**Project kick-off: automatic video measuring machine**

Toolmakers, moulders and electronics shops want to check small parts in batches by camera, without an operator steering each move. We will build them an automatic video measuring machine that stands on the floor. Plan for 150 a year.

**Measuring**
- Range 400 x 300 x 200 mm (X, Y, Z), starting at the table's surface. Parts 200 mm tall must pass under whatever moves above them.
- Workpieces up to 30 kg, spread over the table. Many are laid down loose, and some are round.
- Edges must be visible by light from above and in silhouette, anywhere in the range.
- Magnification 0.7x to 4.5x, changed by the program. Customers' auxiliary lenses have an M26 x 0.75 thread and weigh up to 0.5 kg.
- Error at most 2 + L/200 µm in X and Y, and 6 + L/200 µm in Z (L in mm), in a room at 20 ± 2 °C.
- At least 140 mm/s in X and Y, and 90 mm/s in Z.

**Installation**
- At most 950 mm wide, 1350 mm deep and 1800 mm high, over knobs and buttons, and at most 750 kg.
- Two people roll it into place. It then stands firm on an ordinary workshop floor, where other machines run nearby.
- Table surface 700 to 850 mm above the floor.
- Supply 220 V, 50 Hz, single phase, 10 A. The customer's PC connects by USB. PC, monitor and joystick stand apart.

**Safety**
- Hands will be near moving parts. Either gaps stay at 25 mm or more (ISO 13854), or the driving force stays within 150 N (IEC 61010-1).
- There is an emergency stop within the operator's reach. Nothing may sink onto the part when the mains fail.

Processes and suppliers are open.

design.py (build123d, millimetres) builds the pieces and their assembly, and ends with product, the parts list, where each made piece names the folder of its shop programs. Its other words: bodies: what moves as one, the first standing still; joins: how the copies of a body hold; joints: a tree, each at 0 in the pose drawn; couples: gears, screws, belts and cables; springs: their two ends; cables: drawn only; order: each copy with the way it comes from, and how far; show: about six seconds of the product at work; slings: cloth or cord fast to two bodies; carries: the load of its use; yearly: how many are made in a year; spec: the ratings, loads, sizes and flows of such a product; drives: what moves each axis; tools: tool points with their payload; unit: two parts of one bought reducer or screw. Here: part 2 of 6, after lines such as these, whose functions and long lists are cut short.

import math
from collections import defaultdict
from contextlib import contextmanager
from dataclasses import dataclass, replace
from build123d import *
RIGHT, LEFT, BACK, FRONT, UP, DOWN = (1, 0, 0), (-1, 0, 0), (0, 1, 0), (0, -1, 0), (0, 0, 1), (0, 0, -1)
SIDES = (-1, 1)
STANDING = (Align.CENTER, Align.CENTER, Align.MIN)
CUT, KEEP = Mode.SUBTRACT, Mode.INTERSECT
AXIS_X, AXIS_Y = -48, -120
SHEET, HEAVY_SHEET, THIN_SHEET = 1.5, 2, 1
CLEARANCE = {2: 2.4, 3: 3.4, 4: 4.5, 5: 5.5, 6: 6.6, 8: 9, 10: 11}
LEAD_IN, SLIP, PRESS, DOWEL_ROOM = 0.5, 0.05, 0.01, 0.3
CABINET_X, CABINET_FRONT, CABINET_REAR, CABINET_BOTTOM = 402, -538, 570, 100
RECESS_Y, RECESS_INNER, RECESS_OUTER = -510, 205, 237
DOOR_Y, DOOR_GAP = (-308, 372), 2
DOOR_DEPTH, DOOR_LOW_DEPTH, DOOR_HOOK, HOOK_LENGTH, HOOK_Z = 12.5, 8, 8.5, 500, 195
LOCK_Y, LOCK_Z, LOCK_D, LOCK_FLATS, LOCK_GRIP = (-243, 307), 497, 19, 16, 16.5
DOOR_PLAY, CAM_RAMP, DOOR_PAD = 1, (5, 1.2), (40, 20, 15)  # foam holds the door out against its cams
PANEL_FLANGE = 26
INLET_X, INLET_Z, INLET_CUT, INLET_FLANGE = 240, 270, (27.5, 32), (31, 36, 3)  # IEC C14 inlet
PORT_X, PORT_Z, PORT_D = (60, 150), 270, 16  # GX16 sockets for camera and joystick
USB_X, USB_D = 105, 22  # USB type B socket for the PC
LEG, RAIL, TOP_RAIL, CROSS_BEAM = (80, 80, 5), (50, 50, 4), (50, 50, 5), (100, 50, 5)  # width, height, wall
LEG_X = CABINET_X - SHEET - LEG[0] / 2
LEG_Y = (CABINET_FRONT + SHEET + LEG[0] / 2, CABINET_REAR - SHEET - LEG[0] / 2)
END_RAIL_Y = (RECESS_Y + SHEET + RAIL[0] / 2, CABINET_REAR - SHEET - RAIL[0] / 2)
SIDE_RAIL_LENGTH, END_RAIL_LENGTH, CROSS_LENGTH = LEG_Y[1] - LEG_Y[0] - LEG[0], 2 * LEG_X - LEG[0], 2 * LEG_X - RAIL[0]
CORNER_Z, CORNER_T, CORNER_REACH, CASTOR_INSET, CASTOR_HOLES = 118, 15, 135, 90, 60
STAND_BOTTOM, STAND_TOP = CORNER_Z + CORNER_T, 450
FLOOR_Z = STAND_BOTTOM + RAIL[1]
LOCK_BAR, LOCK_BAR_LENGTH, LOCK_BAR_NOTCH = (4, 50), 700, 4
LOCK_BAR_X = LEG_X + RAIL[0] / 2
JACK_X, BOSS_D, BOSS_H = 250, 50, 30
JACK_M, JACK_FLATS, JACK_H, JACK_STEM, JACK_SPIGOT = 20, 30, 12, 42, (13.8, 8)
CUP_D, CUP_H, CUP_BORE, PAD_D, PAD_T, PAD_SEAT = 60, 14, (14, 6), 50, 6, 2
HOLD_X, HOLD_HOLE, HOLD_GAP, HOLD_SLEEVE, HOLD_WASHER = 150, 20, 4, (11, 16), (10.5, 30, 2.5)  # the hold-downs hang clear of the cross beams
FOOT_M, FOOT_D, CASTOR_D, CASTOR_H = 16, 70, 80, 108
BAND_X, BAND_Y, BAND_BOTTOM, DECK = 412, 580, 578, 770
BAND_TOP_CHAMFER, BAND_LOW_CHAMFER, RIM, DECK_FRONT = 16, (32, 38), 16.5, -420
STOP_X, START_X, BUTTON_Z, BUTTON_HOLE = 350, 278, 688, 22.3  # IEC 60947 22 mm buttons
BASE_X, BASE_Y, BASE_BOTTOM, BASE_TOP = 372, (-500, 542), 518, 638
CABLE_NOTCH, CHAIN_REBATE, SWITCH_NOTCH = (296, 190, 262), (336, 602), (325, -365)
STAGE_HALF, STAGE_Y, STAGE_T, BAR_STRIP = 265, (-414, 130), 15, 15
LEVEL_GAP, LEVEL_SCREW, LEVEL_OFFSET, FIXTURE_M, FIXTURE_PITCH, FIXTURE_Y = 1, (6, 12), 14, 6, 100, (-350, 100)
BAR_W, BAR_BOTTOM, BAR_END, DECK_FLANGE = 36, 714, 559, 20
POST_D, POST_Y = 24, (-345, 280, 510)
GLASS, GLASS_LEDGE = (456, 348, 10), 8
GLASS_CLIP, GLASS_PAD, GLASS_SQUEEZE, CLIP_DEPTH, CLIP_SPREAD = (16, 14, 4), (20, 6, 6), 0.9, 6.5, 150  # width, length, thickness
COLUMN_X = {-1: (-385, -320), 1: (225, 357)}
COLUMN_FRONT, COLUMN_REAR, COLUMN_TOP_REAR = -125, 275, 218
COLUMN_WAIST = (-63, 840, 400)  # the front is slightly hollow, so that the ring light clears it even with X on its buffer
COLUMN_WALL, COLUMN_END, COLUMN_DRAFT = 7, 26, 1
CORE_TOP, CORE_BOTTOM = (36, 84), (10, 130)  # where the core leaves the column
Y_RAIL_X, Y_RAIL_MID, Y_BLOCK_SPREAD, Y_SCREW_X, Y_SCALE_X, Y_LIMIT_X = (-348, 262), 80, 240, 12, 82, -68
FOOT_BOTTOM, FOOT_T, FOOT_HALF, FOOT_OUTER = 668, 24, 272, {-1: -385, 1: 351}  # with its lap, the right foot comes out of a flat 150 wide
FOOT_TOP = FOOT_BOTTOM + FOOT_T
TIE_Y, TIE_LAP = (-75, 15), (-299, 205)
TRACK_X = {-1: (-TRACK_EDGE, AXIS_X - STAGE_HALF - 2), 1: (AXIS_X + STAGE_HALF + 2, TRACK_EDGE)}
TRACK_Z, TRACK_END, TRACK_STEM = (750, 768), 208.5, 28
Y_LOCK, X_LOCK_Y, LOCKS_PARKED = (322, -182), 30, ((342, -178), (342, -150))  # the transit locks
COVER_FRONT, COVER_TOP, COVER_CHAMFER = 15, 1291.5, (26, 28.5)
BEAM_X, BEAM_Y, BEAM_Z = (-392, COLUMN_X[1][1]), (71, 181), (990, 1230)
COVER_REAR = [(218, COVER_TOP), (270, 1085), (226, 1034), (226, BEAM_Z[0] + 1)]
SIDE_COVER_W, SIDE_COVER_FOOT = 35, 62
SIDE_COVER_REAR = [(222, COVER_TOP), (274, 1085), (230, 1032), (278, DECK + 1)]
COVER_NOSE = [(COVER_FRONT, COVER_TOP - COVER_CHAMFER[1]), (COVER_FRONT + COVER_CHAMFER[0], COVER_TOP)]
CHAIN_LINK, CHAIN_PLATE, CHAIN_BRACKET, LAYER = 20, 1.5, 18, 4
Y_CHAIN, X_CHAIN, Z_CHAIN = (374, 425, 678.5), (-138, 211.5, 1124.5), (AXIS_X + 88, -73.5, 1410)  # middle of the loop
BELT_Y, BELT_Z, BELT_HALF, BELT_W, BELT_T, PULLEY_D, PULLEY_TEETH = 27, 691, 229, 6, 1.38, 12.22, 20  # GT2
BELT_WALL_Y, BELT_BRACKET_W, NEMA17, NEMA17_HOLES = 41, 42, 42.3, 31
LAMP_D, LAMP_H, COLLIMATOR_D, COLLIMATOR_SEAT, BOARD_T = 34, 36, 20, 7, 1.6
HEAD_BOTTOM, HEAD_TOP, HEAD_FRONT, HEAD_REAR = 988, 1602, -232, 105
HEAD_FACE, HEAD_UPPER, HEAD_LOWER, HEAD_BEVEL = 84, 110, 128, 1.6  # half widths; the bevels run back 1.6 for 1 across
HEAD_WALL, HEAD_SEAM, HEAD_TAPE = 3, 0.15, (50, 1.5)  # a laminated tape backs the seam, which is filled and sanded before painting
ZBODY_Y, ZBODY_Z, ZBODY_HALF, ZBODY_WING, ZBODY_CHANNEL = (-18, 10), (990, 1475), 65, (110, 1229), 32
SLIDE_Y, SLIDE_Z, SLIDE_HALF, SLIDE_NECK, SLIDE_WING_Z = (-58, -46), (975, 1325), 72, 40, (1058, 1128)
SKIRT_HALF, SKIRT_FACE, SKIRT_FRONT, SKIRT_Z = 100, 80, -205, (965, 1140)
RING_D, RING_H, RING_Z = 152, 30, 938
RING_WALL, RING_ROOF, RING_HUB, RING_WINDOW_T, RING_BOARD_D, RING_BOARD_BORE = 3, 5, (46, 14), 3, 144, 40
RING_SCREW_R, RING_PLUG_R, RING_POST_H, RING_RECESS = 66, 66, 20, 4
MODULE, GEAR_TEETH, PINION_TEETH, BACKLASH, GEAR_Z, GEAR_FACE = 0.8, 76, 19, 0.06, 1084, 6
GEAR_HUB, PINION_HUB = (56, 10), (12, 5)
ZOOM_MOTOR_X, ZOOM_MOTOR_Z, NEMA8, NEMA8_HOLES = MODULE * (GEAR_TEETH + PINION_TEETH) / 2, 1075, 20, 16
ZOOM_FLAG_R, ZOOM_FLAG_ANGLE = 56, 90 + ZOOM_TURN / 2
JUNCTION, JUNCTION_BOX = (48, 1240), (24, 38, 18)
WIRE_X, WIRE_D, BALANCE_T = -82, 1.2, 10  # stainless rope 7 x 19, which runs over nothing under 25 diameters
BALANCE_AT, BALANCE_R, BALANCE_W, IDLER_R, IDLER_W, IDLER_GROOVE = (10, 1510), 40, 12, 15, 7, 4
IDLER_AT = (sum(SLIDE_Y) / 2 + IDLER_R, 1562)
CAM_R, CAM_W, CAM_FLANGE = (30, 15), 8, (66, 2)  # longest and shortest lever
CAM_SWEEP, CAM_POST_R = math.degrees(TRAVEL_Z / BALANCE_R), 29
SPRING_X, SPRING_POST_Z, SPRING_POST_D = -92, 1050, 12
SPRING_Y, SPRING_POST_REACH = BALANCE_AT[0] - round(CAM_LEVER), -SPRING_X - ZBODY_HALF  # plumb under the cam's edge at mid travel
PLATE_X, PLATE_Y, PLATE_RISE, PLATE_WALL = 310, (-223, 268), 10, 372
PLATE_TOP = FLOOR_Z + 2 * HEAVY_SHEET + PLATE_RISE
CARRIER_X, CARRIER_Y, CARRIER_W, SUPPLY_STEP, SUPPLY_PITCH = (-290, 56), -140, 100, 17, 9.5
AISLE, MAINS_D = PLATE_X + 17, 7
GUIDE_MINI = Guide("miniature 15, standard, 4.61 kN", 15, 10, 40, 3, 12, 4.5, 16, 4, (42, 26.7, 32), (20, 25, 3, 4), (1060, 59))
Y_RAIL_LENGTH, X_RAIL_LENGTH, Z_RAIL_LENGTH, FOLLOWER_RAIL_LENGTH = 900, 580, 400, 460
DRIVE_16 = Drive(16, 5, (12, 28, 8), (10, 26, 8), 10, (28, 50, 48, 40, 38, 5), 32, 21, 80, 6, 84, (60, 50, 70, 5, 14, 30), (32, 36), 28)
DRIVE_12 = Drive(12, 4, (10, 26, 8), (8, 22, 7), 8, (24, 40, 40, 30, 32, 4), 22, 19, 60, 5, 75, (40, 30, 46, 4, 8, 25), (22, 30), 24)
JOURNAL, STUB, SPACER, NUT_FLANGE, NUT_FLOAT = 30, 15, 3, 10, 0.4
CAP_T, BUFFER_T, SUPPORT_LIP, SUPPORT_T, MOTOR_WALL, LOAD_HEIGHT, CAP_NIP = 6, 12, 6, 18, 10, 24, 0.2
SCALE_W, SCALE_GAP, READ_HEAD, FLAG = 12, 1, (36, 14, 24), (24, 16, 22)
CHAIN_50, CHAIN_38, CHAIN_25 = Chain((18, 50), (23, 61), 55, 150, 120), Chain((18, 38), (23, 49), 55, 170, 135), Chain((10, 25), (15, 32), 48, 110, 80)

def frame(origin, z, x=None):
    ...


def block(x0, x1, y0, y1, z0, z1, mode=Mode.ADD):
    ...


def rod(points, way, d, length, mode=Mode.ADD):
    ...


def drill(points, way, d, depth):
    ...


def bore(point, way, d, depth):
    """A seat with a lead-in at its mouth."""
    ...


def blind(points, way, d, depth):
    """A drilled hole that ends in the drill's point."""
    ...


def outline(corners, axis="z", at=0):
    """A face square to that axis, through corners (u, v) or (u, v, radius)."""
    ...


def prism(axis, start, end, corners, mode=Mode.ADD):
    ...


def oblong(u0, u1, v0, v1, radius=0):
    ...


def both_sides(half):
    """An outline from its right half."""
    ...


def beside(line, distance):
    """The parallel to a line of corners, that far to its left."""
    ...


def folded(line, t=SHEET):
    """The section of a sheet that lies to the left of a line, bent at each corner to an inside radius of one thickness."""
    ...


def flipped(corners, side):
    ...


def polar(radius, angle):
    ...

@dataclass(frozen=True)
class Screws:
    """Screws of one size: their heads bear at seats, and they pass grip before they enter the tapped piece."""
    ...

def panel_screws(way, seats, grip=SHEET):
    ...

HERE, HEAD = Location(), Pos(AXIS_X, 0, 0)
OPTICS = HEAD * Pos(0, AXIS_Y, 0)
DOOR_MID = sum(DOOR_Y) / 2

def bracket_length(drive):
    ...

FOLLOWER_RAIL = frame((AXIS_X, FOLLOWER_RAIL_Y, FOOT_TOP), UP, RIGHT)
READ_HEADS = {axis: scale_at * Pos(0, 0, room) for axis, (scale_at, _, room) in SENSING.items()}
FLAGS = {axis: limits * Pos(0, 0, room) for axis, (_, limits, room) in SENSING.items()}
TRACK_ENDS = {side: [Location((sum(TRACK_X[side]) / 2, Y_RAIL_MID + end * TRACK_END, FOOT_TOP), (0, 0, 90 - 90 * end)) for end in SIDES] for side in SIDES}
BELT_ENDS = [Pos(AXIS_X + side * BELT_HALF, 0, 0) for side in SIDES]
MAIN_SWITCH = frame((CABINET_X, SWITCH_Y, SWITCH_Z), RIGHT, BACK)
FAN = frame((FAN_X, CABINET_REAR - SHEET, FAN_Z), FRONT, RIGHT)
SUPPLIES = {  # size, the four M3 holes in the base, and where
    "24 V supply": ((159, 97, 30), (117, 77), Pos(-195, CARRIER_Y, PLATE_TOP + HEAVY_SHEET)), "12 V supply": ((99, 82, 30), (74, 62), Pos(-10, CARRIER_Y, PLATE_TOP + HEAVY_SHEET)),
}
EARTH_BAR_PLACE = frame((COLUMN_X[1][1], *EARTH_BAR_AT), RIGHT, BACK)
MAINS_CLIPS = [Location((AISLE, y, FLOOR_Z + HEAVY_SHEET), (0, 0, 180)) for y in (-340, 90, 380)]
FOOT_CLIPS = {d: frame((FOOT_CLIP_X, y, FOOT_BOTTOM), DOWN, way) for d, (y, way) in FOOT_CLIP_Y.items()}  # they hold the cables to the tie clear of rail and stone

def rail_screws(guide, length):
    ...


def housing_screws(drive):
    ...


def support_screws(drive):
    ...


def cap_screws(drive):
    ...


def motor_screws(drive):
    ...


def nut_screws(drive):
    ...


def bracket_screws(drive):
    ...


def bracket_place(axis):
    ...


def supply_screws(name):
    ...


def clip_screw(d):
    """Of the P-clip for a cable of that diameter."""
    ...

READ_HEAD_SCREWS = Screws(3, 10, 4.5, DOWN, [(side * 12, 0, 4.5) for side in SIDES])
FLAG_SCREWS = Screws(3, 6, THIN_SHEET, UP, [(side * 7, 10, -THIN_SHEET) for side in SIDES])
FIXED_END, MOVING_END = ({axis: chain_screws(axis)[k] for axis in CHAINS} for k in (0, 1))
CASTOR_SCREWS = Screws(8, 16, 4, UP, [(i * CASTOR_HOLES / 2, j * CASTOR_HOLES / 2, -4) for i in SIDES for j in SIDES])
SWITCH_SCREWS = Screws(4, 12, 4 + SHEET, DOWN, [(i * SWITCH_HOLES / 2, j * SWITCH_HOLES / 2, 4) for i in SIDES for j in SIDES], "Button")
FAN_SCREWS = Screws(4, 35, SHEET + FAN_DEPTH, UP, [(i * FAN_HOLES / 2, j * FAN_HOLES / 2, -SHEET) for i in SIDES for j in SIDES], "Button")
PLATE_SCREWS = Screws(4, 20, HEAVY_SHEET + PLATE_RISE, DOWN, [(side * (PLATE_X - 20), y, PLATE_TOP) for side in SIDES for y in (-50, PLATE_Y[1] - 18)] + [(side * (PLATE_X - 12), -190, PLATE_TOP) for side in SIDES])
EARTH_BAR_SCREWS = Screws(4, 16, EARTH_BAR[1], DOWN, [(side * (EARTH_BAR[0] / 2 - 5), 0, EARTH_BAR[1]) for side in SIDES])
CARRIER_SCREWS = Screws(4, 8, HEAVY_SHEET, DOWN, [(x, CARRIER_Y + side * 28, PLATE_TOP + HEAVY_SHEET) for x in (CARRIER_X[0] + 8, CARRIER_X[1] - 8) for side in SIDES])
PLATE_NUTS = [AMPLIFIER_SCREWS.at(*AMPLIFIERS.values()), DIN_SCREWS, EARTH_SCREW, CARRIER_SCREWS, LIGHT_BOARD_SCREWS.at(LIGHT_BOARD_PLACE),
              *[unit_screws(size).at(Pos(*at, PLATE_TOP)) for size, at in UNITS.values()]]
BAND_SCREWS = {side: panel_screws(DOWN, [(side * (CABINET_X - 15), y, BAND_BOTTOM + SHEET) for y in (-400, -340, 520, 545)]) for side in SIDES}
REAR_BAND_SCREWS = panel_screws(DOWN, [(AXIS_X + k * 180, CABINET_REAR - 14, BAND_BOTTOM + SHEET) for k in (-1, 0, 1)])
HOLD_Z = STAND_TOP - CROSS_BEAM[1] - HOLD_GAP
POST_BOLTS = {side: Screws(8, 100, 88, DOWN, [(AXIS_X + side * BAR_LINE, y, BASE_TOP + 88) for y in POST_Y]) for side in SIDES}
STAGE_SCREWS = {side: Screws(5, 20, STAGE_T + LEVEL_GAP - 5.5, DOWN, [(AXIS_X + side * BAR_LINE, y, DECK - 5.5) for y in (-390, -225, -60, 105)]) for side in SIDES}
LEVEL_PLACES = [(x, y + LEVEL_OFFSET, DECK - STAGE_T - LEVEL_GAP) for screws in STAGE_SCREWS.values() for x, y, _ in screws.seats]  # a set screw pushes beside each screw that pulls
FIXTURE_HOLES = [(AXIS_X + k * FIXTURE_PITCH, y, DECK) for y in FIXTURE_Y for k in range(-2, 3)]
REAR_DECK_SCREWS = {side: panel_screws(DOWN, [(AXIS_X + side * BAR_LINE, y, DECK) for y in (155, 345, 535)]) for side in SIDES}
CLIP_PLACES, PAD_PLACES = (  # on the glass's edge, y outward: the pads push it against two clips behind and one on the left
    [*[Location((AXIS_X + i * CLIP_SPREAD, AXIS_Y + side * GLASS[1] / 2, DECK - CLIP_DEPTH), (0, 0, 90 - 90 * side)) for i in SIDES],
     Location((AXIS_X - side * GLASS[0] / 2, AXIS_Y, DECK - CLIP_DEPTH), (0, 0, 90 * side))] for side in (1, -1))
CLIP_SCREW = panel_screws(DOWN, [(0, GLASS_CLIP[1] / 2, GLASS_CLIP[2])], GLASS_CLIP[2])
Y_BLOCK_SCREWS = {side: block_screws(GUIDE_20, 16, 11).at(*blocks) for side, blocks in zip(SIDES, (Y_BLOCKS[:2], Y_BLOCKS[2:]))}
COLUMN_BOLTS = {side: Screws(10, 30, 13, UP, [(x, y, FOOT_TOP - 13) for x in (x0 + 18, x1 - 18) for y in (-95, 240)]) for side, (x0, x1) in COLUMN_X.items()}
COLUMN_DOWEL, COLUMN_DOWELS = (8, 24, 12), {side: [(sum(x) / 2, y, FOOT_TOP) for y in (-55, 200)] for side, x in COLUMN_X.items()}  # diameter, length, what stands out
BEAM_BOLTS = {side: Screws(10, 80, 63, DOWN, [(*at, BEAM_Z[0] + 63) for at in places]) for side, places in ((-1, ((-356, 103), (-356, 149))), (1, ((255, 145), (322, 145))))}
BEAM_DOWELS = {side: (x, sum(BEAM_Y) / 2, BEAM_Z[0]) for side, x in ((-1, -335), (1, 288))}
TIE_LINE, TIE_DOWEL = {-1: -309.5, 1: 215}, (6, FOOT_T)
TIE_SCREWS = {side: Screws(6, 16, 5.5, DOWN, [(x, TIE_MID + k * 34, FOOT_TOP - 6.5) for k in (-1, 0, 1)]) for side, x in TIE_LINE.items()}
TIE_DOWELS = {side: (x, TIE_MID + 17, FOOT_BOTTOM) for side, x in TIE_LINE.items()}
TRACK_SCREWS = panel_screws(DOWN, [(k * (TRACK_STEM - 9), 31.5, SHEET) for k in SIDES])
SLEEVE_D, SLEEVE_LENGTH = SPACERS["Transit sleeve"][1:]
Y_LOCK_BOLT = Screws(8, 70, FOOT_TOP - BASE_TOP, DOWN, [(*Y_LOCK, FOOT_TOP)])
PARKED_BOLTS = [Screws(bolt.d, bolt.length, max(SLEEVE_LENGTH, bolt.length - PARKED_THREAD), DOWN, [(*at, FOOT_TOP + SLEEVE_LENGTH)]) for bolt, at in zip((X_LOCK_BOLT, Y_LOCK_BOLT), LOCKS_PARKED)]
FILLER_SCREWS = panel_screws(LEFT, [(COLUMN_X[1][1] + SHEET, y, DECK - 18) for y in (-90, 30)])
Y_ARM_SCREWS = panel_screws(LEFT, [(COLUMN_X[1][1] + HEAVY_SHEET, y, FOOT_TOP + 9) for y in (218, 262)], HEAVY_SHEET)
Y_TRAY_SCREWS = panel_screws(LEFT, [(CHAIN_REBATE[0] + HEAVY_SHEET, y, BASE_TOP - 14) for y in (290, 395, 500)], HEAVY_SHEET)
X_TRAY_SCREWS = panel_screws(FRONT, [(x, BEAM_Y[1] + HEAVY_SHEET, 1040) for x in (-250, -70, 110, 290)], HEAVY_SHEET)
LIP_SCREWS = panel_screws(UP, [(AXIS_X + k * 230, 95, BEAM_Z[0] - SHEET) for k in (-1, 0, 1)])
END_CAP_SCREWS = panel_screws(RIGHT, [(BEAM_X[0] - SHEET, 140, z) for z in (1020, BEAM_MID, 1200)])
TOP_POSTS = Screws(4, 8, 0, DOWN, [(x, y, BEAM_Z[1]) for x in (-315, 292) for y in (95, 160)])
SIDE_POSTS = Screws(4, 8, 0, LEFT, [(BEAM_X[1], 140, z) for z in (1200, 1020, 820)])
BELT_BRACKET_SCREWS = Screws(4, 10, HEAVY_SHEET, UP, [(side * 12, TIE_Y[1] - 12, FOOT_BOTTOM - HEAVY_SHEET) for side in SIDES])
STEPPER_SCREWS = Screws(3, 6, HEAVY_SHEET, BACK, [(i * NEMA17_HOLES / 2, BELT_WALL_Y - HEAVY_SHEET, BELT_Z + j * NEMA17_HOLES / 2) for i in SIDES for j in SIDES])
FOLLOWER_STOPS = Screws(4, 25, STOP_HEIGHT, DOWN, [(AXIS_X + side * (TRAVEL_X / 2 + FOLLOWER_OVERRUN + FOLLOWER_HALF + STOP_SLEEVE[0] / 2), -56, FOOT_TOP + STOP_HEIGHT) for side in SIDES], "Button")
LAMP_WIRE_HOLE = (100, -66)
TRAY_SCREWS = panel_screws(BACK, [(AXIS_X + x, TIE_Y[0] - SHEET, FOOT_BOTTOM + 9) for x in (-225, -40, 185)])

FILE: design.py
ZOOM_MOTOR_SCREWS = Screws(2, 4, HEAVY_SHEET, DOWN, [(i * NEMA8_HOLES / 2, j * NEMA8_HOLES / 2, HEAVY_SHEET) for i in SIDES for j in SIDES])
ZOOM_MOTOR = OPTICS * Pos(ZOOM_MOTOR_X, 0, ZOOM_MOTOR_Z)
ZOOM_FLAG_SCREWS = Screws(2, 5, THIN_SHEET, DOWN, [(*polar(25, side * 12), THIN_SHEET) for side in SIDES])
ZOOM_FLAG = Location((0, 0, GEAR_FACE + GEAR_HUB[1]), (0, 0, ZOOM_FLAG_ANGLE))
GEAR_SET_ANGLES, RING_SET_ANGLES = (270, 45), (270, 30, 150)
RING_BOARD_SCREWS = Screws(3, 6, BOARD_T, UP, [(*polar(RING_SCREW_R, angle), RING_H - RING_ROOF - BOARD_T) for angle in range(45, 360, 90)])
RING_WINDOW_Z = RING_H - RING_ROOF - BOARD_T - RING_POST_H - RING_WINDOW_T
RING_WINDOW_SCREWS = Screws(3, 8, RING_WINDOW_T, UP, [(x, y, 0) for x, y, _ in RING_BOARD_SCREWS.seats], "Button")
JUNCTION_SCREWS = Screws(3, 8, 3, BACK, [(JUNCTION[0], SLIDE_Y[0] - 3, JUNCTION[1] + side * 24) for side in SIDES])
SKIRT_SCREWS = {side: panel_screws((-side, 0, 0), [(side * SKIRT_HALF, sum(SLIDE_Y) / 2, z) for z in (1068, 1088)]) for side in SIDES}
ROPE_TERMINAL = Screws(4, 8, 0, DOWN, [(WIRE_X, sum(SLIDE_Y) / 2, SLIDE_Z[1])])
BALANCE_FACE = -ZBODY_HALF - BALANCE_T
BALANCE_SCREWS = Screws(5, 16, 4.5, RIGHT, [(-ZBODY_HALF - 4.5, sum(ZBODY_Y) / 2, z) for z in (1438, 1462)])
BALANCE_AXLE = Screws(8, 25, 16, RIGHT, [(BALANCE_FACE - 16, *BALANCE_AT)])
IDLER_AXLE = Screws(5, 20, 10, RIGHT, [(BALANCE_FACE - 10, *IDLER_AT)])
CAM_SCREWS = Screws(3, 16, CAM_W + CAM_FLANGE[1], DOWN, [(*polar(radius, angle), BALANCE_W + CAM_W + CAM_FLANGE[1]) for radius, angle in ((14, 100), (12.5, 45), (CAM_POST_R, CAM_SWEEP / 2))])
BALANCE = HEAD * frame((BALANCE_FACE - 1, *BALANCE_AT), LEFT, FRONT)
SPRING_POST = Screws(8, 12, 0, RIGHT, [(-ZBODY_HALF, SPRING_Y, SPRING_POST_Z)])
HEAD_POSTS = {side: Screws(4, 8, 0, (-side, 0, 0), [(x, sum(ZBODY_Y) / 2, 1025)]) for side, x in ((-1, -ZBODY_HALF), (1, ZBODY_WING[0]))}
HEAD_LOW_SCREWS = {side: panel_screws((-side, 0, 0), [(side * HEAD_LOWER, *HEAD_POSTS[side].seats[0][1:])], HEAD_WALL) for side in SIDES}
HEAD_HIGH_SCREWS = {side: panel_screws((-side, 0, 0), [(side * x, HEAD_REAR - 15, z) for x, z in ((HEAD_LOWER, 1318), (HEAD_UPPER, 1540))], HEAD_WALL) for side in SIDES}


# ---------------------------------------------------------------- stand and cabinet

def tube(section, length):
    width, height, wall = section
    with BuildPart() as part:
        with BuildSketch(Plane.YZ):
            RectangleRounded(width, height, 2 * wall)
            RectangleRounded(width - 2 * wall, height - 2 * wall, wall, mode=CUT)
        extrude(amount=length / 2, both=True)
    return part.part


def make_leg():
    return tube(LEG, STAND_TOP - STAND_BOTTOM)


def make_lower_side_rail():
    return tube(RAIL, SIDE_RAIL_LENGTH)


def make_lower_end_rail():
    return tube(RAIL, END_RAIL_LENGTH)


def make_floor_rail():
    return tube(RAIL, CROSS_LENGTH)


def make_upper_side_rail():
    return tube(TOP_RAIL, SIDE_RAIL_LENGTH)


def make_upper_end_rail():
    return tube(TOP_RAIL, END_RAIL_LENGTH)


def make_cross_beam():
    with BuildPart() as part:
        add(tube(CROSS_BEAM, CROSS_LENGTH))
        drill([(side * HOLD_X, 0, CROSS_BEAM[1] / 2) for side in SIDES], DOWN, HOLD_HOLE, CROSS_BEAM[1])
    return part.part


def make_lock_bar():
    """The door's hook drops into the notch of the lower one; the locks catch behind the upper one."""
    thick, top = LOCK_BAR[0], LOCK_BAR[1] / 2
    with BuildPart() as part:
        Box(LOCK_BAR_LENGTH, *LOCK_BAR)
        block(-HOOK_LENGTH / 2 - 0.5, HOOK_LENGTH / 2 + 0.5, -thick, thick, top - LOCK_BAR_NOTCH, top, CUT)
    return part.part


def make_corner_plate():
    edge, far = LEG[0] / 2, -CORNER_REACH
    with BuildPart() as part:
        prism("z", 0, CORNER_T, [(edge, edge, 10), (-60, edge, 10), (far, -30, 10), (far, far, 10), (-30, far, 10), (edge, -60, 10)])
        drill([(0, 0, 0)], UP, FOOT_M, CORNER_T)
        CASTOR_SCREWS.at(Pos(-CASTOR_INSET, -CASTOR_INSET, 0)).tap(CORNER_T)
    return part.part


def make_jack_boss():
    with BuildPart() as part:
        Cylinder(BOSS_D / 2, BOSS_H, align=STANDING)
        chamfer(part.edges().group_by(Axis.Z)[-1], 1)
        Hole(JACK_M / 2)
    return part.part


def make_jack():
    """A 30 mm spanner turns it to level the base; its greased spigot turns in the cup."""
    with BuildPart() as part:
        hexagon(0, JACK_FLATS, JACK_H)
        rod([(0, 0, 0)], DOWN, JACK_M, JACK_STEM)
        rod([(0, 0, JACK_H)], UP, *JACK_SPIGOT)
        ends = part.edges().filter_by(GeomType.CIRCLE).sort_by(Axis.Z)
        chamfer([ends[0], ends[-1]], 1.5)
    return part.part


def make_jack_cup():
    """Stands still with its pad in a socket of the base, which it keeps from sliding."""
    with BuildPart() as part:
        Cylinder(CUP_D / 2, CUP_H, align=STANDING)
        chamfer(part.edges().filter_by(GeomType.CIRCLE), 1)
        drill([(0, 0, CUP_H)], DOWN, PAD_D + 0.4, PAD_SEAT)
        bore((0, 0, 0), UP, *CUP_BORE)
    return part.part


def make_hold_down_sleeve():
    """Bolted under the base, it passes freely through a cross beam; the washer on its end keeps the base from lifting out of its cups."""
    return ring(*HOLD_SLEEVE, BASE_BOTTOM - HOLD_Z)


def make_damping_pad():
    with BuildPart() as part:
        Cylinder(PAD_D / 2, PAD_T, align=STANDING)
    return part.part


def make_cabinet_floor():
    x, notch = LOCK_BAR_X - 6, LEG_X - LEG[0] / 2 - 6
    front, rear = LEG_Y[0] + LEG[0] / 2 + 6, LEG_Y[1] - LEG[0] / 2 - 6
    with BuildPart() as part:
        prism("z", FLOOR_Z, FLOOR_Z + HEAVY_SHEET, both_sides([
            (RECESS_INNER + 2, RECESS_Y + 6), (RECESS_OUTER + 2, CABINET_FRONT + 6), (notch, CABINET_FRONT + 6), (notch, front, 3), (x, front), (x, rear), (notch, rear, 3), (notch, END_RAIL_Y[1] + 10)]))
        with BuildSketch(Plane.XY.offset(FLOOR_Z)):  # air inlet
            with Locations((0, -350)):
                with GridLocations(16, 0, 24, 1):
                    SlotOverall(110, 6, rotation=90)
        extrude(amount=HEAVY_SHEET, mode=CUT)
        PLATE_SCREWS.clinch(HEAVY_SHEET)
        clip_screw(MAINS_D).at(*MAINS_CLIPS).clinch(HEAVY_SHEET)
    return part.part


def panel_flange():
    """The section of the flange on which the band stands."""
    return folded([(CABINET_X, BAND_BOTTOM - 10), (CABINET_X, BAND_BOTTOM), (CABINET_X - PANEL_FLANGE, BAND_BOTTOM)])


def make_front_panel():
    edge = DOOR_Y[0] - DOOR_GAP
    half = [(RECESS_INNER, RECESS_Y), (RECESS_OUTER, CABINET_FRONT), (CABINET_X, CABINET_FRONT), (CABINET_X, edge)]
    with BuildPart() as part:
        prism("z", CABINET_BOTTOM, BAND_BOTTOM - 2 * SHEET - 1, folded(flipped(half, -1)[::-1] + half))
        for side in SIDES:
            prism("y", CABINET_FRONT + 8, edge, flipped(panel_flange(), side))
            BAND_SCREWS[side].clinch()
        SWITCH_SCREWS.at(MAIN_SWITCH).clear()
        drill([MAIN_SWITCH.position], LEFT, 12, SHEET)
    return part.part


def make_rear_panel():
    edge, inside = DOOR_Y[1] + DOOR_GAP, CABINET_REAR - SHEET
    with BuildPart() as part:
        prism("z", CABINET_BOTTOM, BAND_BOTTOM - 2 * SHEET - 1, folded(both_sides([(CABINET_X, edge), (CABINET_X, CABINET_REAR)])))
        for side in SIDES:
            prism("y", edge, CABINET_REAR - 8, flipped(panel_flange(), side))
            BAND_SCREWS[side].clinch()
        prism("x", 32 - CABINET_X, CABINET_X - 32, folded([(CABINET_REAR, BAND_BOTTOM - 10), (CABINET_REAR, BAND_BOTTOM), (BASE_Y[1] + 5, BAND_BOTTOM)]))
        REAR_BAND_SCREWS.clinch()
        with BuildSketch(Plane(FAN)):  # the fan's guard
            for k in range(-5, 6):
                with Locations((0, 10 * k)):
                    SlotOverall(round(2 * math.sqrt(56 ** 2 - (10 * k) ** 2)), 6)
        extrude(amount=-SHEET, mode=CUT)
        FAN_SCREWS.at(FAN).clear()
        prism("y", inside, CABINET_REAR, oblong(INLET_X - INLET_CUT[0] / 2, INLET_X + INLET_CUT[0] / 2, INLET_Z - INLET_CUT[1] / 2, INLET_Z + INLET_CUT[1] / 2, 1), CUT)
        drill([(x, inside, PORT_Z) for x in PORT_X], BACK, PORT_D + 0.2, SHEET)
        drill([(USB_X, inside, PORT_Z)], BACK, USB_D + 0.2, SHEET)
    return part.part


def make_door():
    """Its flanges lie on the lower bar and clear the upper one. They are shallower below the hook, so that it tilts out from under the band and lifts off."""
    half = (DOOR_Y[1] - DOOR_Y[0]) / 2
    with BuildPart() as part:
        prism("z", CABINET_BOTTOM, BAND_BOTTOM - 3, folded([(-DOOR_DEPTH, -half), (0, -half), (0, half), (-DOOR_DEPTH, half)]))
        block(-DOOR_DEPTH, -DOOR_LOW_DEPTH, -half, half, CABINET_BOTTOM, HOOK_Z - DOOR_HOOK, CUT)
        block(-DOOR_DEPTH, DOOR_PLAY - DOOR_DEPTH, -half, half, STAND_TOP - TOP_RAIL[1], BAND_BOTTOM, CUT)
        with BuildSketch(Plane.YZ):
            with Locations(*[(y - DOOR_MID, LOCK_Z) for y in LOCK_Y]):
                Circle(LOCK_D / 2 + 0.1)
            with Locations(*[(y - DOOR_MID + side * (LOCK_FLATS / 2 + 2.1), LOCK_Z) for y in LOCK_Y for side in SIDES]):
                Rectangle(4, LOCK_D, mode=CUT)
        extrude(amount=-SHEET, mode=CUT)
    return part.part


def make_door_hook():
    """Hangs the door on the lower lock bar."""
    behind = LOCK_BAR_X - CABINET_X - 2
    with BuildPart() as part:
        prism("y", -HOOK_LENGTH / 2, HOOK_LENGTH / 2, folded([(behind, HOOK_Z - DOOR_HOOK), (behind, HOOK_Z), (-SHEET, HOOK_Z), (-SHEET, HOOK_Z + 22)]))
    return part.part


def make_electrical_plate():
    with BuildPart() as part:
        prism("x", -PLATE_X, PLATE_X, folded([(PLATE_Y[0], PLATE_WALL), (PLATE_Y[0], PLATE_TOP - HEAVY_SHEET), (PLATE_Y[1], PLATE_TOP - HEAVY_SHEET)], HEAVY_SHEET))
        prism("y", PLATE_Y[0], PLATE_Y[0] + HEAVY_SHEET, [(-PLATE_X, PLATE_TOP + 25), (40, PLATE_TOP + 25, 10), (80, PLATE_WALL), (-PLATE_X, PLATE_WALL)], CUT)
        PLATE_SCREWS.clear()
        for screws in PLATE_NUTS:
            screws.clinch(HEAVY_SHEET)
        for name, (*_, place) in SUPPLIES.items():  # room for the heads under the carrier
            drill(supply_screws(name).at(place).seats, DOWN, 9, HEAVY_SHEET)
    return part.part


def make_supply_carrier():
    """Both supplies are screwed to it from below, and it comes out with them from above"""
    with BuildPart() as part:
        prism("z", PLATE_TOP, PLATE_TOP + HEAVY_SHEET, oblong(*CARRIER_X, CARRIER_Y - CARRIER_W / 2, CARRIER_Y + CARRIER_W / 2, 4))
        CARRIER_SCREWS.clear()
        for name, (*_, place) in SUPPLIES.items():
            supply_screws(name).at(place).clear()
    return part.part


# ---------------------------------------------------------------- band and stage

BAND_NOSE = [(BAND_TOP_CHAMFER - BAND_Y, DECK), (-BAND_Y, DECK - BAND_TOP_CHAMFER), (-BAND_Y, BAND_BOTTOM + BAND_LOW_CHAMFER[1]), (BAND_LOW_CHAMFER[0] - BAND_Y, BAND_BOTTOM)]


def make_front_band():
    half = BAND_X - SHEET
    with BuildPart() as part:
        prism("x", -half, half, folded([(DECK_FRONT + SHEET, DECK - 24), (DECK_FRONT + SHEET, DECK), *BAND_NOSE, (BASE_Y[0] - 6, BAND_BOTTOM)]))
        for side in SIDES:  # room for the side bands' flanges and the buttons' cable
            prism("z", BAND_BOTTOM, BAND_BOTTOM + SHEET, flipped([(290, BASE_Y[0]), (290, CABINET_FRONT + 4, 4), (half, CABINET_FRONT + 4), (half, BASE_Y[0])], side), CUT)
        drill([(x, -BAND_Y, BUTTON_Z) for x in (START_X, STOP_X)], BACK, BUTTON_HOLE, SHEET)
    return part.part


def side_band(side):
    rim_start, flange_start, bend = DECK_FRONT + 2 * SHEET, CABINET_FRONT + 8, 2 * SHEET + 1
    with BuildPart() as part:
        prism("x", side * (BAND_X - SHEET), side * BAND_X, [
            *[(*corner, 2 * SHEET) for corner in BAND_NOSE], (flange_start - 2, BAND_BOTTOM), (flange_start - 2, BAND_BOTTOM + bend), (BAND_Y, BAND_BOTTOM + bend),
            (BAND_Y, DECK - bend), (rim_start - 2, DECK - bend), (rim_start - 2, DECK)])
        prism("y", rim_start, BAND_Y, flipped(folded([(BAND_X, DECK - 10), (BAND_X, DECK), (BAND_X - RIM, DECK)]), side))
        prism("y", flange_start, BAND_Y, flipped(folded([(CABINET_X - PANEL_FLANGE + 2, BAND_BOTTOM), (BAND_X, BAND_BOTTOM), (BAND_X, BAND_BOTTOM + 10)]), side))
        with BuildSketch(Plane.XY.offset(BAND_BOTTOM)):  # the slots take up the stand's tolerance, and set the band clear of the stage
            with Locations(*[seat[:2] for seat in BAND_SCREWS[side].seats]):
                SlotCenterToCenter(4, CLEARANCE[4], rotation=90)
        extrude(amount=SHEET, mode=CUT)
    return part.part


def make_right_band():
    return side_band(1)


def make_left_band():
    return side_band(-1)


def make_rear_band():
    half, bend = BAND_X - SHEET - 0.5, 2 * SHEET + 1
    with BuildPart() as part:
        block(-half, half, BAND_Y - SHEET, BAND_Y, BAND_BOTTOM + bend, DECK - bend)
        prism("x", RIM + 0.5 - BAND_X, BAND_X - RIM - 0.5, folded([(BAND_Y, DECK - 10), (BAND_Y, DECK), (BAND_Y - RIM, DECK)]))
        prism("x", 26 - CABINET_X, CABINET_X - 26, folded([(BASE_Y[1] + 5, BAND_BOTTOM), (BAND_Y, BAND_BOTTOM), (BAND_Y, BAND_BOTTOM + 10)]))
        REAR_BAND_SCREWS.clear()
    return part.part


def make_stage_post():
    with BuildPart() as part:
        Cylinder(POST_D / 2, BAR_BOTTOM - BASE_TOP, align=STANDING)
        chamfer(part.edges().filter_by(GeomType.CIRCLE), 0.5)
        Hole(CLEARANCE[8] / 2)
    return part.part


def stage_bar(side):
    outer, strip, inner = (AXIS_X + side * (STAGE_HALF - inset) for inset in (0, BAR_STRIP, BAR_W))
    with BuildPart() as part:
        block(inner, outer, STAGE_Y[0], BAR_END, BAR_BOTTOM, DECK)
        block(inner, strip, STAGE_Y[0], BAR_END, DECK - SHEET, DECK, CUT)
        prism("z", DECK - STAGE_T - LEVEL_GAP, DECK, [(inner, STAGE_Y[0]), (strip, STAGE_Y[0]), (strip, STAGE_Y[1] + 8, 7), (inner, STAGE_Y[1] + 8)], CUT)
        POST_BOLTS[side].clear(sunk=DECK - BASE_TOP - POST_BOLTS[side].grip)
        STAGE_SCREWS[side].tap()
        REAR_DECK_SCREWS[side].tap()
    return part.part


def make_right_stage_bar():
    return stage_bar(1)


def make_left_stage_bar():
    return stage_bar(-1)


def make_stage_plate():
    """Push and pull screws along its edges set the glass parallel to the travel."""
    half, (width, depth, thick) = STAGE_HALF - BAR_STRIP - 0.3, GLASS
    with BuildPart() as part:
        block(AXIS_X - half, AXIS_X + half, *STAGE_Y, DECK - STAGE_T, DECK)
        for inset, deep in ((-0.5, thick), (GLASS_LEDGE, STAGE_T)):
            prism("z", DECK - deep, DECK, oblong(AXIS_X - width / 2 + inset, AXIS_X + width / 2 - inset, AXIS_Y - depth / 2 + inset, AXIS_Y + depth / 2 - inset, 9), CUT)
        with BuildSketch(*[Plane(place) for place in CLIP_PLACES]):
            RectangleRounded(GLASS_CLIP[0] + 16, 2 * (GLASS_CLIP[1] + 1), 6.5)
        extrude(amount=CLIP_DEPTH, mode=CUT)
        with BuildSketch(*[Plane(place) for place in PAD_PLACES]):
            with Locations((0, GLASS_PAD[1] - GLASS_SQUEEZE - 7)):
                RectangleRounded(GLASS_PAD[0] + 16, 14, 6.5)
        extrude(amount=CLIP_DEPTH, mode=CUT)
        for side in SIDES:
            STAGE_SCREWS[side].clear(sunk=5.5)
        drill(LEVEL_PLACES, UP, LEVEL_SCREW[0], STAGE_T + LEVEL_GAP)
        drill(FIXTURE_HOLES, DOWN, FIXTURE_M, STAGE_T)
        CLIP_SCREW.at(*CLIP_PLACES).tap(STAGE_T - CLIP_DEPTH)
    return part.part


def make_glass_clip():
    """A hard stop for the glass's edge, sunk below the deck with its screw"""
    width, length, thick = GLASS_CLIP
    with BuildPart() as part:
        prism("z", 0, thick, oblong(-width / 2, width / 2, 0, length, 3))
        CLIP_SCREW.clear()
    return part.part


def make_glass_pad():
    """Squeezed by a seventh, it pushes the glass against the clips with about 100 N"""
    width, length, thick = GLASS_PAD
    with BuildPart() as part:
        prism("z", 0, thick, oblong(-width / 2, width / 2, -GLASS_SQUEEZE, length - GLASS_SQUEEZE, 1))
    return part.part


def make_rear_deck():
    """Folded down in front and behind to bear a hand; it stays clear of the band, which isn't on the granite."""
    half, between, front, bend = STAGE_HALF - BAR_STRIP - 0.5, STAGE_HALF - BAR_W - 1, STAGE_Y[1] + 0.5, 2 * SHEET + 1
    with BuildPart() as part:
        prism("x", AXIS_X - between, AXIS_X + between, folded([(BAR_END, DECK - DECK_FLANGE), (BAR_END, DECK), (front, DECK), (front, DECK - DECK_FLANGE)]))
        block(AXIS_X - half, AXIS_X + half, front + bend, BAR_END - bend, DECK - SHEET, DECK)
        for side in SIDES:
            REAR_DECK_SCREWS[side].clear()
    return part.part


# ---------------------------------------------------------------- ball screw drives

def drive_housing(drive):
    """Carries the fixed bearings and centres the motor; the coupling is reached from above."""
    flange, pilot = drive.motor[:2]
    half, back, seat = drive.width / 2, -drive.length, 2 * drive.fixed[2]
    ledge, room = 15 - drive.height, drive.coupling[0] / 2 + 2
    with BuildPart() as part:
        block(back, -CAP_NIP, -half, half, -drive.height, ledge + drive.bolt + 1)
        block(-seat - SPACER, -CAP_NIP, -half, half, -drive.height, drive.crest)
        block(back, back + MOTOR_WALL, -half, half, -drive.height, max(flange / 2 + 1, drive.crest))
        prism("z", -room, 0, oblong(back + MOTOR_WALL, -seat - SPACER, -room, room, 8.2), CUT)
        bore((-CAP_NIP, 0, 0), LEFT, drive.fixed[1], seat - CAP_NIP)
        drill([(-seat, 0, 0)], LEFT, drive.fixed[1] - 5, SPACER + 6)
        bore((back, 0, 0), RIGHT, pilot, 4)
        drill([(back, 0, 0)], RIGHT, 2 * room - 2, MOTOR_WALL + 6)
        housing_screws(drive).clear(sunk=drive.bolt + 1)
        cap_screws(drive).tap()
        screws = motor_screws(drive)
        replace(screws, seats=screws.seats[:2]).tap(MOTOR_WALL)
        replace(screws, seats=screws.seats[2:]).tap()
    return part.part


def bearing_cap(drive):
    """Nips the outer rings of the fixed bearings."""
    half, high = drive.fixed[1] / 2 + 8, drive.crest - 2
    with BuildPart() as part:
        prism("x", 0, CAP_T, oblong(-half, half, -high, high, 4))
        drill([(0, 0, 0)], RIGHT, drive.d + 1.5, CAP_T)
        drill([(0, 0, 0)], RIGHT, drive.fixed[1] - 5, 1)
        cap_screws(drive).clear(sunk=CAP_T - 2.8)
    return part.part


def end_support(drive):
    """Carries the far bearing, whose outer ring floats as screw and seat grow apart with warmth."""
    half, shoulder, far = drive.width / 2, drive.floating[1] / 2 + 4, SUPPORT_T - SUPPORT_LIP
    with BuildPart() as part:
        prism("x", -SUPPORT_LIP, far, both_sides([(half, -drive.height), (half, 15 - drive.height), (shoulder, 15 - drive.height, 3.5), (shoulder, drive.crest - 2, 4)]))
        bore((far, 0, 0), LEFT, drive.floating[1], far + 2)
        drill([(far, 0, 0)], LEFT, drive.d + 1.5, SUPPORT_T)
        support_screws(drive).clear()
    return part.part


def nut_bracket(drive):
    """The nut has room to centre itself on the screw before its flange is tightened, which is done last, with the nut run up to the motor's end."""
    half, side = bracket_length(drive) / 2, drive.nut[0] / 2 + 16
    with BuildPart() as part:
        block(-half, half, -side, side, -drive.nut[0] / 2 - 6, LOAD_HEIGHT)
        bore((-half, 0, 0), RIGHT, drive.nut[0] + NUT_FLOAT, 2 * half)
        nut_screws(drive).tap()
        bracket_screws(drive).tap()
    return part.part


def ring(bore_d, outside, length):
    with BuildPart() as part:
        Cylinder(outside / 2, length, align=STANDING)
        Hole(bore_d / 2)
    return part.part


def make_drive_housing():
    return drive_housing(DRIVE_16)


def make_z_drive_housing():
    return drive_housing(DRIVE_12)


def make_bearing_cap():
    return bearing_cap(DRIVE_16)


def make_z_bearing_cap():
    return bearing_cap(DRIVE_12)


def make_end_support():
    return end_support(DRIVE_16)


def make_z_end_support():
    return end_support(DRIVE_12)


def make_nut_bracket():
    return nut_bracket(DRIVE_16)


def make_z_nut_bracket():
    return nut_bracket(DRIVE_12)


def make_buffer():
    return ring(DRIVE_16.d + 1.5, DRIVE_16.buffer, BUFFER_T)


def make_z_buffer():
    return ring(DRIVE_12.d + 1.5, DRIVE_12.buffer, BUFFER_T)


def make_limit_flag():
    length, foot, blade = FLAG
    with BuildPart() as part:
        prism("x", -length / 2, length / 2, folded([(foot, 0), (-THIN_SHEET / 2, 0), (-THIN_SHEET / 2, -blade)], THIN_SHEET))
        FLAG_SCREWS.clear()
    return part.part


# ---------------------------------------------------------------- bridge

def column_foot(side):
    """Feet and tie are steel, which grows with warmth much as the iron columns and the granite do"""
    x0, x1 = COLUMN_X[side]
    inner, lap = (x1, TIE_LAP[0] - 0.5) if side < 0 else (x0, TIE_LAP[1] + 0.5)
    outer, front, rear = FOOT_OUTER[side], Y_RAIL_MID - FOOT_HALF, Y_RAIL_MID + FOOT_HALF
    with BuildPart() as part:
        prism("z", FOOT_BOTTOM, FOOT_TOP, oblong(*sorted((inner, outer)), front, rear, 5))
        prism("z", FOOT_BOTTOM, FOOT_BOTTOM + FOOT_T / 2, [(outer, TIE_Y[0] - 9), (inner, TIE_Y[0] - 9), (inner, TIE_Y[0], 9), (lap, TIE_Y[0]), (lap, TIE_Y[1]), (inner, TIE_Y[1], 9), (inner, TIE_Y[1] + 9), (outer, TIE_Y[1] + 9)])
        Y_BLOCK_SCREWS[side].clear(sunk=FOOT_T - Y_BLOCK_SCREWS[side].grip)
        COLUMN_BOLTS[side].clear(sunk=FOOT_T - COLUMN_BOLTS[side].grip)
        blind(COLUMN_DOWELS[side], DOWN, COLUMN_DOWEL[0], COLUMN_DOWEL[1] - COLUMN_DOWEL[2] + DOWEL_ROOM)
        TIE_SCREWS[side].tap(FOOT_T / 2)
        drill([TIE_DOWELS[side]], UP, TIE_DOWEL[0], FOOT_T / 2)
        TRACK_SCREWS.at(*TRACK_ENDS[side]).tap()
        if side > 0:
            Y_LOCK_BOLT.clear()
            for bolt in PARKED_BOLTS:
                bolt.clear()
                bolt.tap(SLEEVE_LENGTH + FOOT_T - bolt.grip)
            for d, place in FOOT_CLIPS.items():
                clip_screw(d).at(place).tap()
    return part.part


def make_right_column_foot():
    return column_foot(1)


def make_left_column_foot():
    return column_foot(-1)


def make_tie():
    """Joins the feet under the stage, and carries the Y nut and the light follower"""
    with BuildPart() as part:
        block(COLUMN_X[-1][1] + 0.5, COLUMN_X[1][0] - 0.5, *TIE_Y, FOOT_BOTTOM + FOOT_T / 2, FOOT_TOP)
        block(*TIE_LAP, *TIE_Y, FOOT_BOTTOM, FOOT_TOP)
        for side in SIDES:
            TIE_SCREWS[side].clear(sunk=6.5)
        drill(TIE_DOWELS.values(), UP, *TIE_DOWEL)
        bracket_screws(DRIVE_16).at(bracket_place("Y")).clear(sunk=FOOT_T - 10)
        READ_HEAD_SCREWS.at(READ_HEADS["Y"]).clear(sunk=FOOT_T - READ_HEAD_SCREWS.grip)
        for screws in (rail_screws(GUIDE_MINI, FOLLOWER_RAIL_LENGTH).at(FOLLOWER_RAIL), FLAG_SCREWS.at(FLAGS["Y"]), BELT_BRACKET_SCREWS.at(*BELT_ENDS), FOLLOWER_STOPS, TRAY_SCREWS):
            screws.tap()
        drill([(*LAMP_WIRE_HOLE, FOOT_TOP)], DOWN, 9, FOOT_T)
    return part.part


def column_outline(stock=0):
    front_lean = (COVER_FRONT - COLUMN_WAIST[0]) / (BEAM_Z[0] - COLUMN_WAIST[1])
    return [(COLUMN_FRONT, FOOT_TOP - stock), (COLUMN_REAR, FOOT_TOP - stock), (COLUMN_REAR, DECK, 20), (COLUMN_TOP_REAR - stock * (COLUMN_REAR - COLUMN_TOP_REAR) / (BEAM_Z[0] - DECK), BEAM_Z[0] + stock),
            (COVER_FRONT + stock * front_lean, BEAM_Z[0] + stock), COLUMN_WAIST, (COLUMN_FRONT, DECK, 8)]


def drafted(corners, x0, x1):
    """A body between two side faces that leans in both ways from the parting midway between them."""
    with BuildPart() as part:
        for way in (LEFT, RIGHT):
            face = outline(corners, "x", (x0 + x1) / 2)
            extrude(face if face.normal_at().X * way[0] > 0 else -face, (x1 - x0) / 2, taper=COLUMN_DRAFT)
    return part.part

def column_core(side, prints=0):
    """The hollow, with its necks through the thick ends"""
    x0, x1 = COLUMN_X[side]
    low, high, wall = FOOT_TOP + COLUMN_END, BEAM_Z[0] - COLUMN_END, COLUMN_WALL + 1
    lean = (high - DECK) / (BEAM_Z[0] - DECK)
    top, waist, knee, _ = beside([(COVER_FRONT, BEAM_Z[0]), COLUMN_WAIST, (COLUMN_FRONT, DECK), (COLUMN_FRONT, FOOT_TOP)], wall)
    corners = [(COLUMN_FRONT + wall, low, 10), (CORE_BOTTOM[0], low, 6), (CORE_BOTTOM[0], FOOT_TOP - prints), (CORE_BOTTOM[1], FOOT_TOP - prints), (CORE_BOTTOM[1], low, 6),
               (COLUMN_REAR - wall, low, 10), (COLUMN_REAR - wall, DECK - 1, 12), (COLUMN_REAR - wall + lean * (COLUMN_TOP_REAR - COLUMN_REAR), high, 10),
               (CORE_TOP[1], high, 6), (CORE_TOP[1], BEAM_Z[0] + prints), (CORE_TOP[0], BEAM_Z[0] + prints), (CORE_TOP[0], high, 6),
               (waist[0] + (top[0] - waist[0]) * (high - waist[1]) / (top[1] - waist[1]), high, 10), (*waist, COLUMN_WAIST[2] + wall), (*knee, 10)]
    with BuildPart() as part:
        prism("x", x0 + COLUMN_WALL, x1 - COLUMN_WALL, corners)
        fillet([edge for face in part.faces().filter_by(Axis.X) for edge in face.edges() if edge.bounding_box().size.Z > 0.1 or low - 1 < edge.center().Z < high + 1], 4)
    return part.part


def column(side):
    x0, x1 = COLUMN_X[side]
    with BuildPart() as part:
        add(drafted(column_outline(10), x0, x1))
        block(x0, x1, COLUMN_FRONT, COLUMN_REAR, FOOT_TOP, BEAM_Z[0], KEEP)
        add(column_core(side, 10), mode=CUT)
        COLUMN_BOLTS[side].tap()
        BEAM_BOLTS[side].tap()
        blind(COLUMN_DOWELS[side], UP, COLUMN_DOWEL[0], COLUMN_DOWEL[2] + DOWEL_ROOM)
        blind([BEAM_DOWELS[side]], DOWN, COLUMN_DOWEL[0], COLUMN_DOWEL[1] - COLUMN_DOWEL[2] + DOWEL_ROOM)
        if side > 0:
            EARTH_BAR_SCREWS.at(EARTH_BAR_PLACE).tap(COLUMN_WALL)
            FILLER_SCREWS.tap(COLUMN_WALL)
            replace(SIDE_POSTS, seats=SIDE_POSTS.seats[2:]).tap(COLUMN_WALL)
            Y_ARM_SCREWS.tap()
    return part.part


def make_right_column():
    return column(1)


def make_left_column():
    return column(-1)


def track_bracket(side):
    """Takes the moving end of a track's bellows"""
    half = (TRACK_X[side][1] - TRACK_X[side][0]) / 2
    with BuildPart() as part:
        prism("x", -TRACK_STEM, TRACK_STEM, folded([(-SHEET, TRACK_Z[1] - FOOT_TOP), (-SHEET, 0), (42, 0)]))
        prism("y", -SHEET, 0, oblong(-half, half, TRACK_Z[0] - FOOT_TOP - 2, TRACK_Z[1] - FOOT_TOP))
        TRACK_SCREWS.clear()
    return part.part


def make_right_track_bracket():
    return track_bracket(1)


def make_left_track_bracket():
    return track_bracket(-1)


def make_track_filler():
    x = COLUMN_X[1][1]
    with BuildPart() as part:
        prism("y", COLUMN_FRONT - 1, SIDE_COVER_FOOT, folded([(TRACK_X[1][1], TRACK_Z[1]), (x, TRACK_Z[1]), (x, DECK - 27)]))
        FILLER_SCREWS.clear()
    return part.part


def make_y_chain_tray():
    wall, under = CHAIN_REBATE[0], Y_CHAIN[2] - CHAIN_50.outer - HEAVY_SHEET
    with BuildPart() as part:
        prism("y", Y_CHAIN[1] - CHAIN_50.fixed - 5, 520, folded([(wall, BASE_TOP - 4), (wall, under), (Y_CHAIN[0] + CHAIN_50.outside[1] / 2, under)], HEAVY_SHEET))
        Y_TRAY_SCREWS.clear()
        FIXED_END["Y"].clinch(HEAVY_SHEET)
    return part.part


def make_y_chain_arm():
    """Holds the chain's moving end behind the right column"""
    x, top, end = COLUMN_X[1][1], Y_CHAIN[2] + CHAIN_50.inner, Y_CHAIN[1] - CHAIN_50.moving
    (left, right), flat = (Y_CHAIN[0] + side * CHAIN_50.outside[1] / 2 for side in SIDES), x + 2 * HEAVY_SHEET + 1
    with BuildPart() as part:
        prism("y", 208, COLUMN_REAR - 3, folded([(right, top), (x, top), (x, FOOT_TOP + 1)], HEAVY_SHEET))
        prism("z", top - HEAVY_SHEET, top, [(flat, COLUMN_REAR - 3), (right, COLUMN_REAR - 3), (right, end + CHAIN_BRACKET, 3), (left, end + CHAIN_BRACKET, 3), (left, end - 4, 3), (flat, end - 4, 3)])
        Y_ARM_SCREWS.clear()
        MOVING_END["Y"].clinch(HEAVY_SHEET)
    return part.part


def make_x_chain_tray():
    top = X_CHAIN[2] - CHAIN_38.outer
    with BuildPart() as part:
        prism("x", -290, 330, folded([(X_CHAIN[1] + CHAIN_38.outside[1] / 2, top), (BEAM_Y[1], top), (BEAM_Y[1], top - 28)], HEAVY_SHEET))
        X_TRAY_SCREWS.clear()
        FIXED_END["X"].clinch(HEAVY_SHEET)
    return part.part


def make_beam_cover():
    with BuildPart() as part:
        prism("x", BEAM_X[0] + 0.3, BEAM_X[1] - 0.3, folded((COVER_NOSE + COVER_REAR)[::-1]))
        TOP_COVER_SCREWS.clear()
    return part.part


def make_beam_lip():
    with BuildPart() as part:
        block(COLUMN_X[-1][1] + 1, COLUMN_X[1][0] - 1, COVER_FRONT, 110, BEAM_Z[0] - SHEET, BEAM_Z[0])
        LIP_SCREWS.clear()
        drill([(AXIS_X, X_LOCK_Y, BEAM_Z[0])], DOWN, SLEEVE_D + 1, SHEET)
    return part.part


def make_end_cap():
    x, bend, top = BEAM_X[0] - SHEET, COVER_FRONT + 2 * SHEET + 1, COVER_NOSE[0][1]
    with BuildPart() as part:
        prism("x", x, BEAM_X[0], [(bend, BEAM_Z[0] + 1), (bend, top + 4), *[(*corner, 3) for corner in [COVER_NOSE[1], *COVER_REAR]]])
        prism("z", BEAM_Z[0] + 1, top - 2, folded([(x, COVER_FRONT + 10), (x, COVER_FRONT), (x + 18, COVER_FRONT)]))
        END_CAP_SCREWS.clear()
    return part.part


SIDE_COVER_LINE = [(SIDE_COVER_FOOT, DECK + 1), (COVER_FRONT, BEAM_Z[0]), *COVER_NOSE, *SIDE_COVER_REAR][::-1]
TOP_COVER_SCREWS = panel_screws(DOWN, [(x, y, COVER_TOP) for x, y, _ in TOP_POSTS.seats])
SIDE_COVER_SCREWS = panel_screws(LEFT, [(x + SIDE_COVER_W + SHEET, y, z) for x, y, z in SIDE_POSTS.seats])


def make_side_cover():
    x = BEAM_X[1] + SIDE_COVER_W
    with BuildPart() as part:
        prism("x", x, x + SHEET, folded(SIDE_COVER_LINE)[:len(SIDE_COVER_LINE)])
        SIDE_COVER_SCREWS.clear()
    return part.part


def make_side_cover_rim():
    with BuildPart() as part:
        prism("x", BEAM_X[1], BEAM_X[1] + SIDE_COVER_W, folded(SIDE_COVER_LINE))
    return part.part


# ---------------------------------------------------------------- light follower

def belt_bracket():
    with BuildPart() as part:
        prism("x", -BELT_BRACKET_W / 2, BELT_BRACKET_W / 2, folded([(TIE_Y[1] - 22, FOOT_BOTTOM - HEAVY_SHEET), (BELT_WALL_Y, FOOT_BOTTOM - HEAVY_SHEET), (BELT_WALL_Y, BELT_Z + NEMA17 / 2)], HEAVY_SHEET))
        BELT_BRACKET_SCREWS.clear()
    return part.part


def make_stepper_bracket():
    with BuildPart() as part:
        add(belt_bracket())
        drill([(0, BELT_WALL_Y, BELT_Z)], FRONT, 22.3, HEAVY_SHEET)
        STEPPER_SCREWS.clear()
    return part.part


def make_idler_bracket():
    with BuildPart() as part:
        add(belt_bracket())
        with BuildSketch(Plane.XZ.offset(-BELT_WALL_Y)):  # the slot tensions the belt
            with Locations((0, BELT_Z)):
                SlotCenterToCenter(6, CLEARANCE[5])
        extrude(amount=HEAVY_SHEET, mode=CUT)
    return part.part
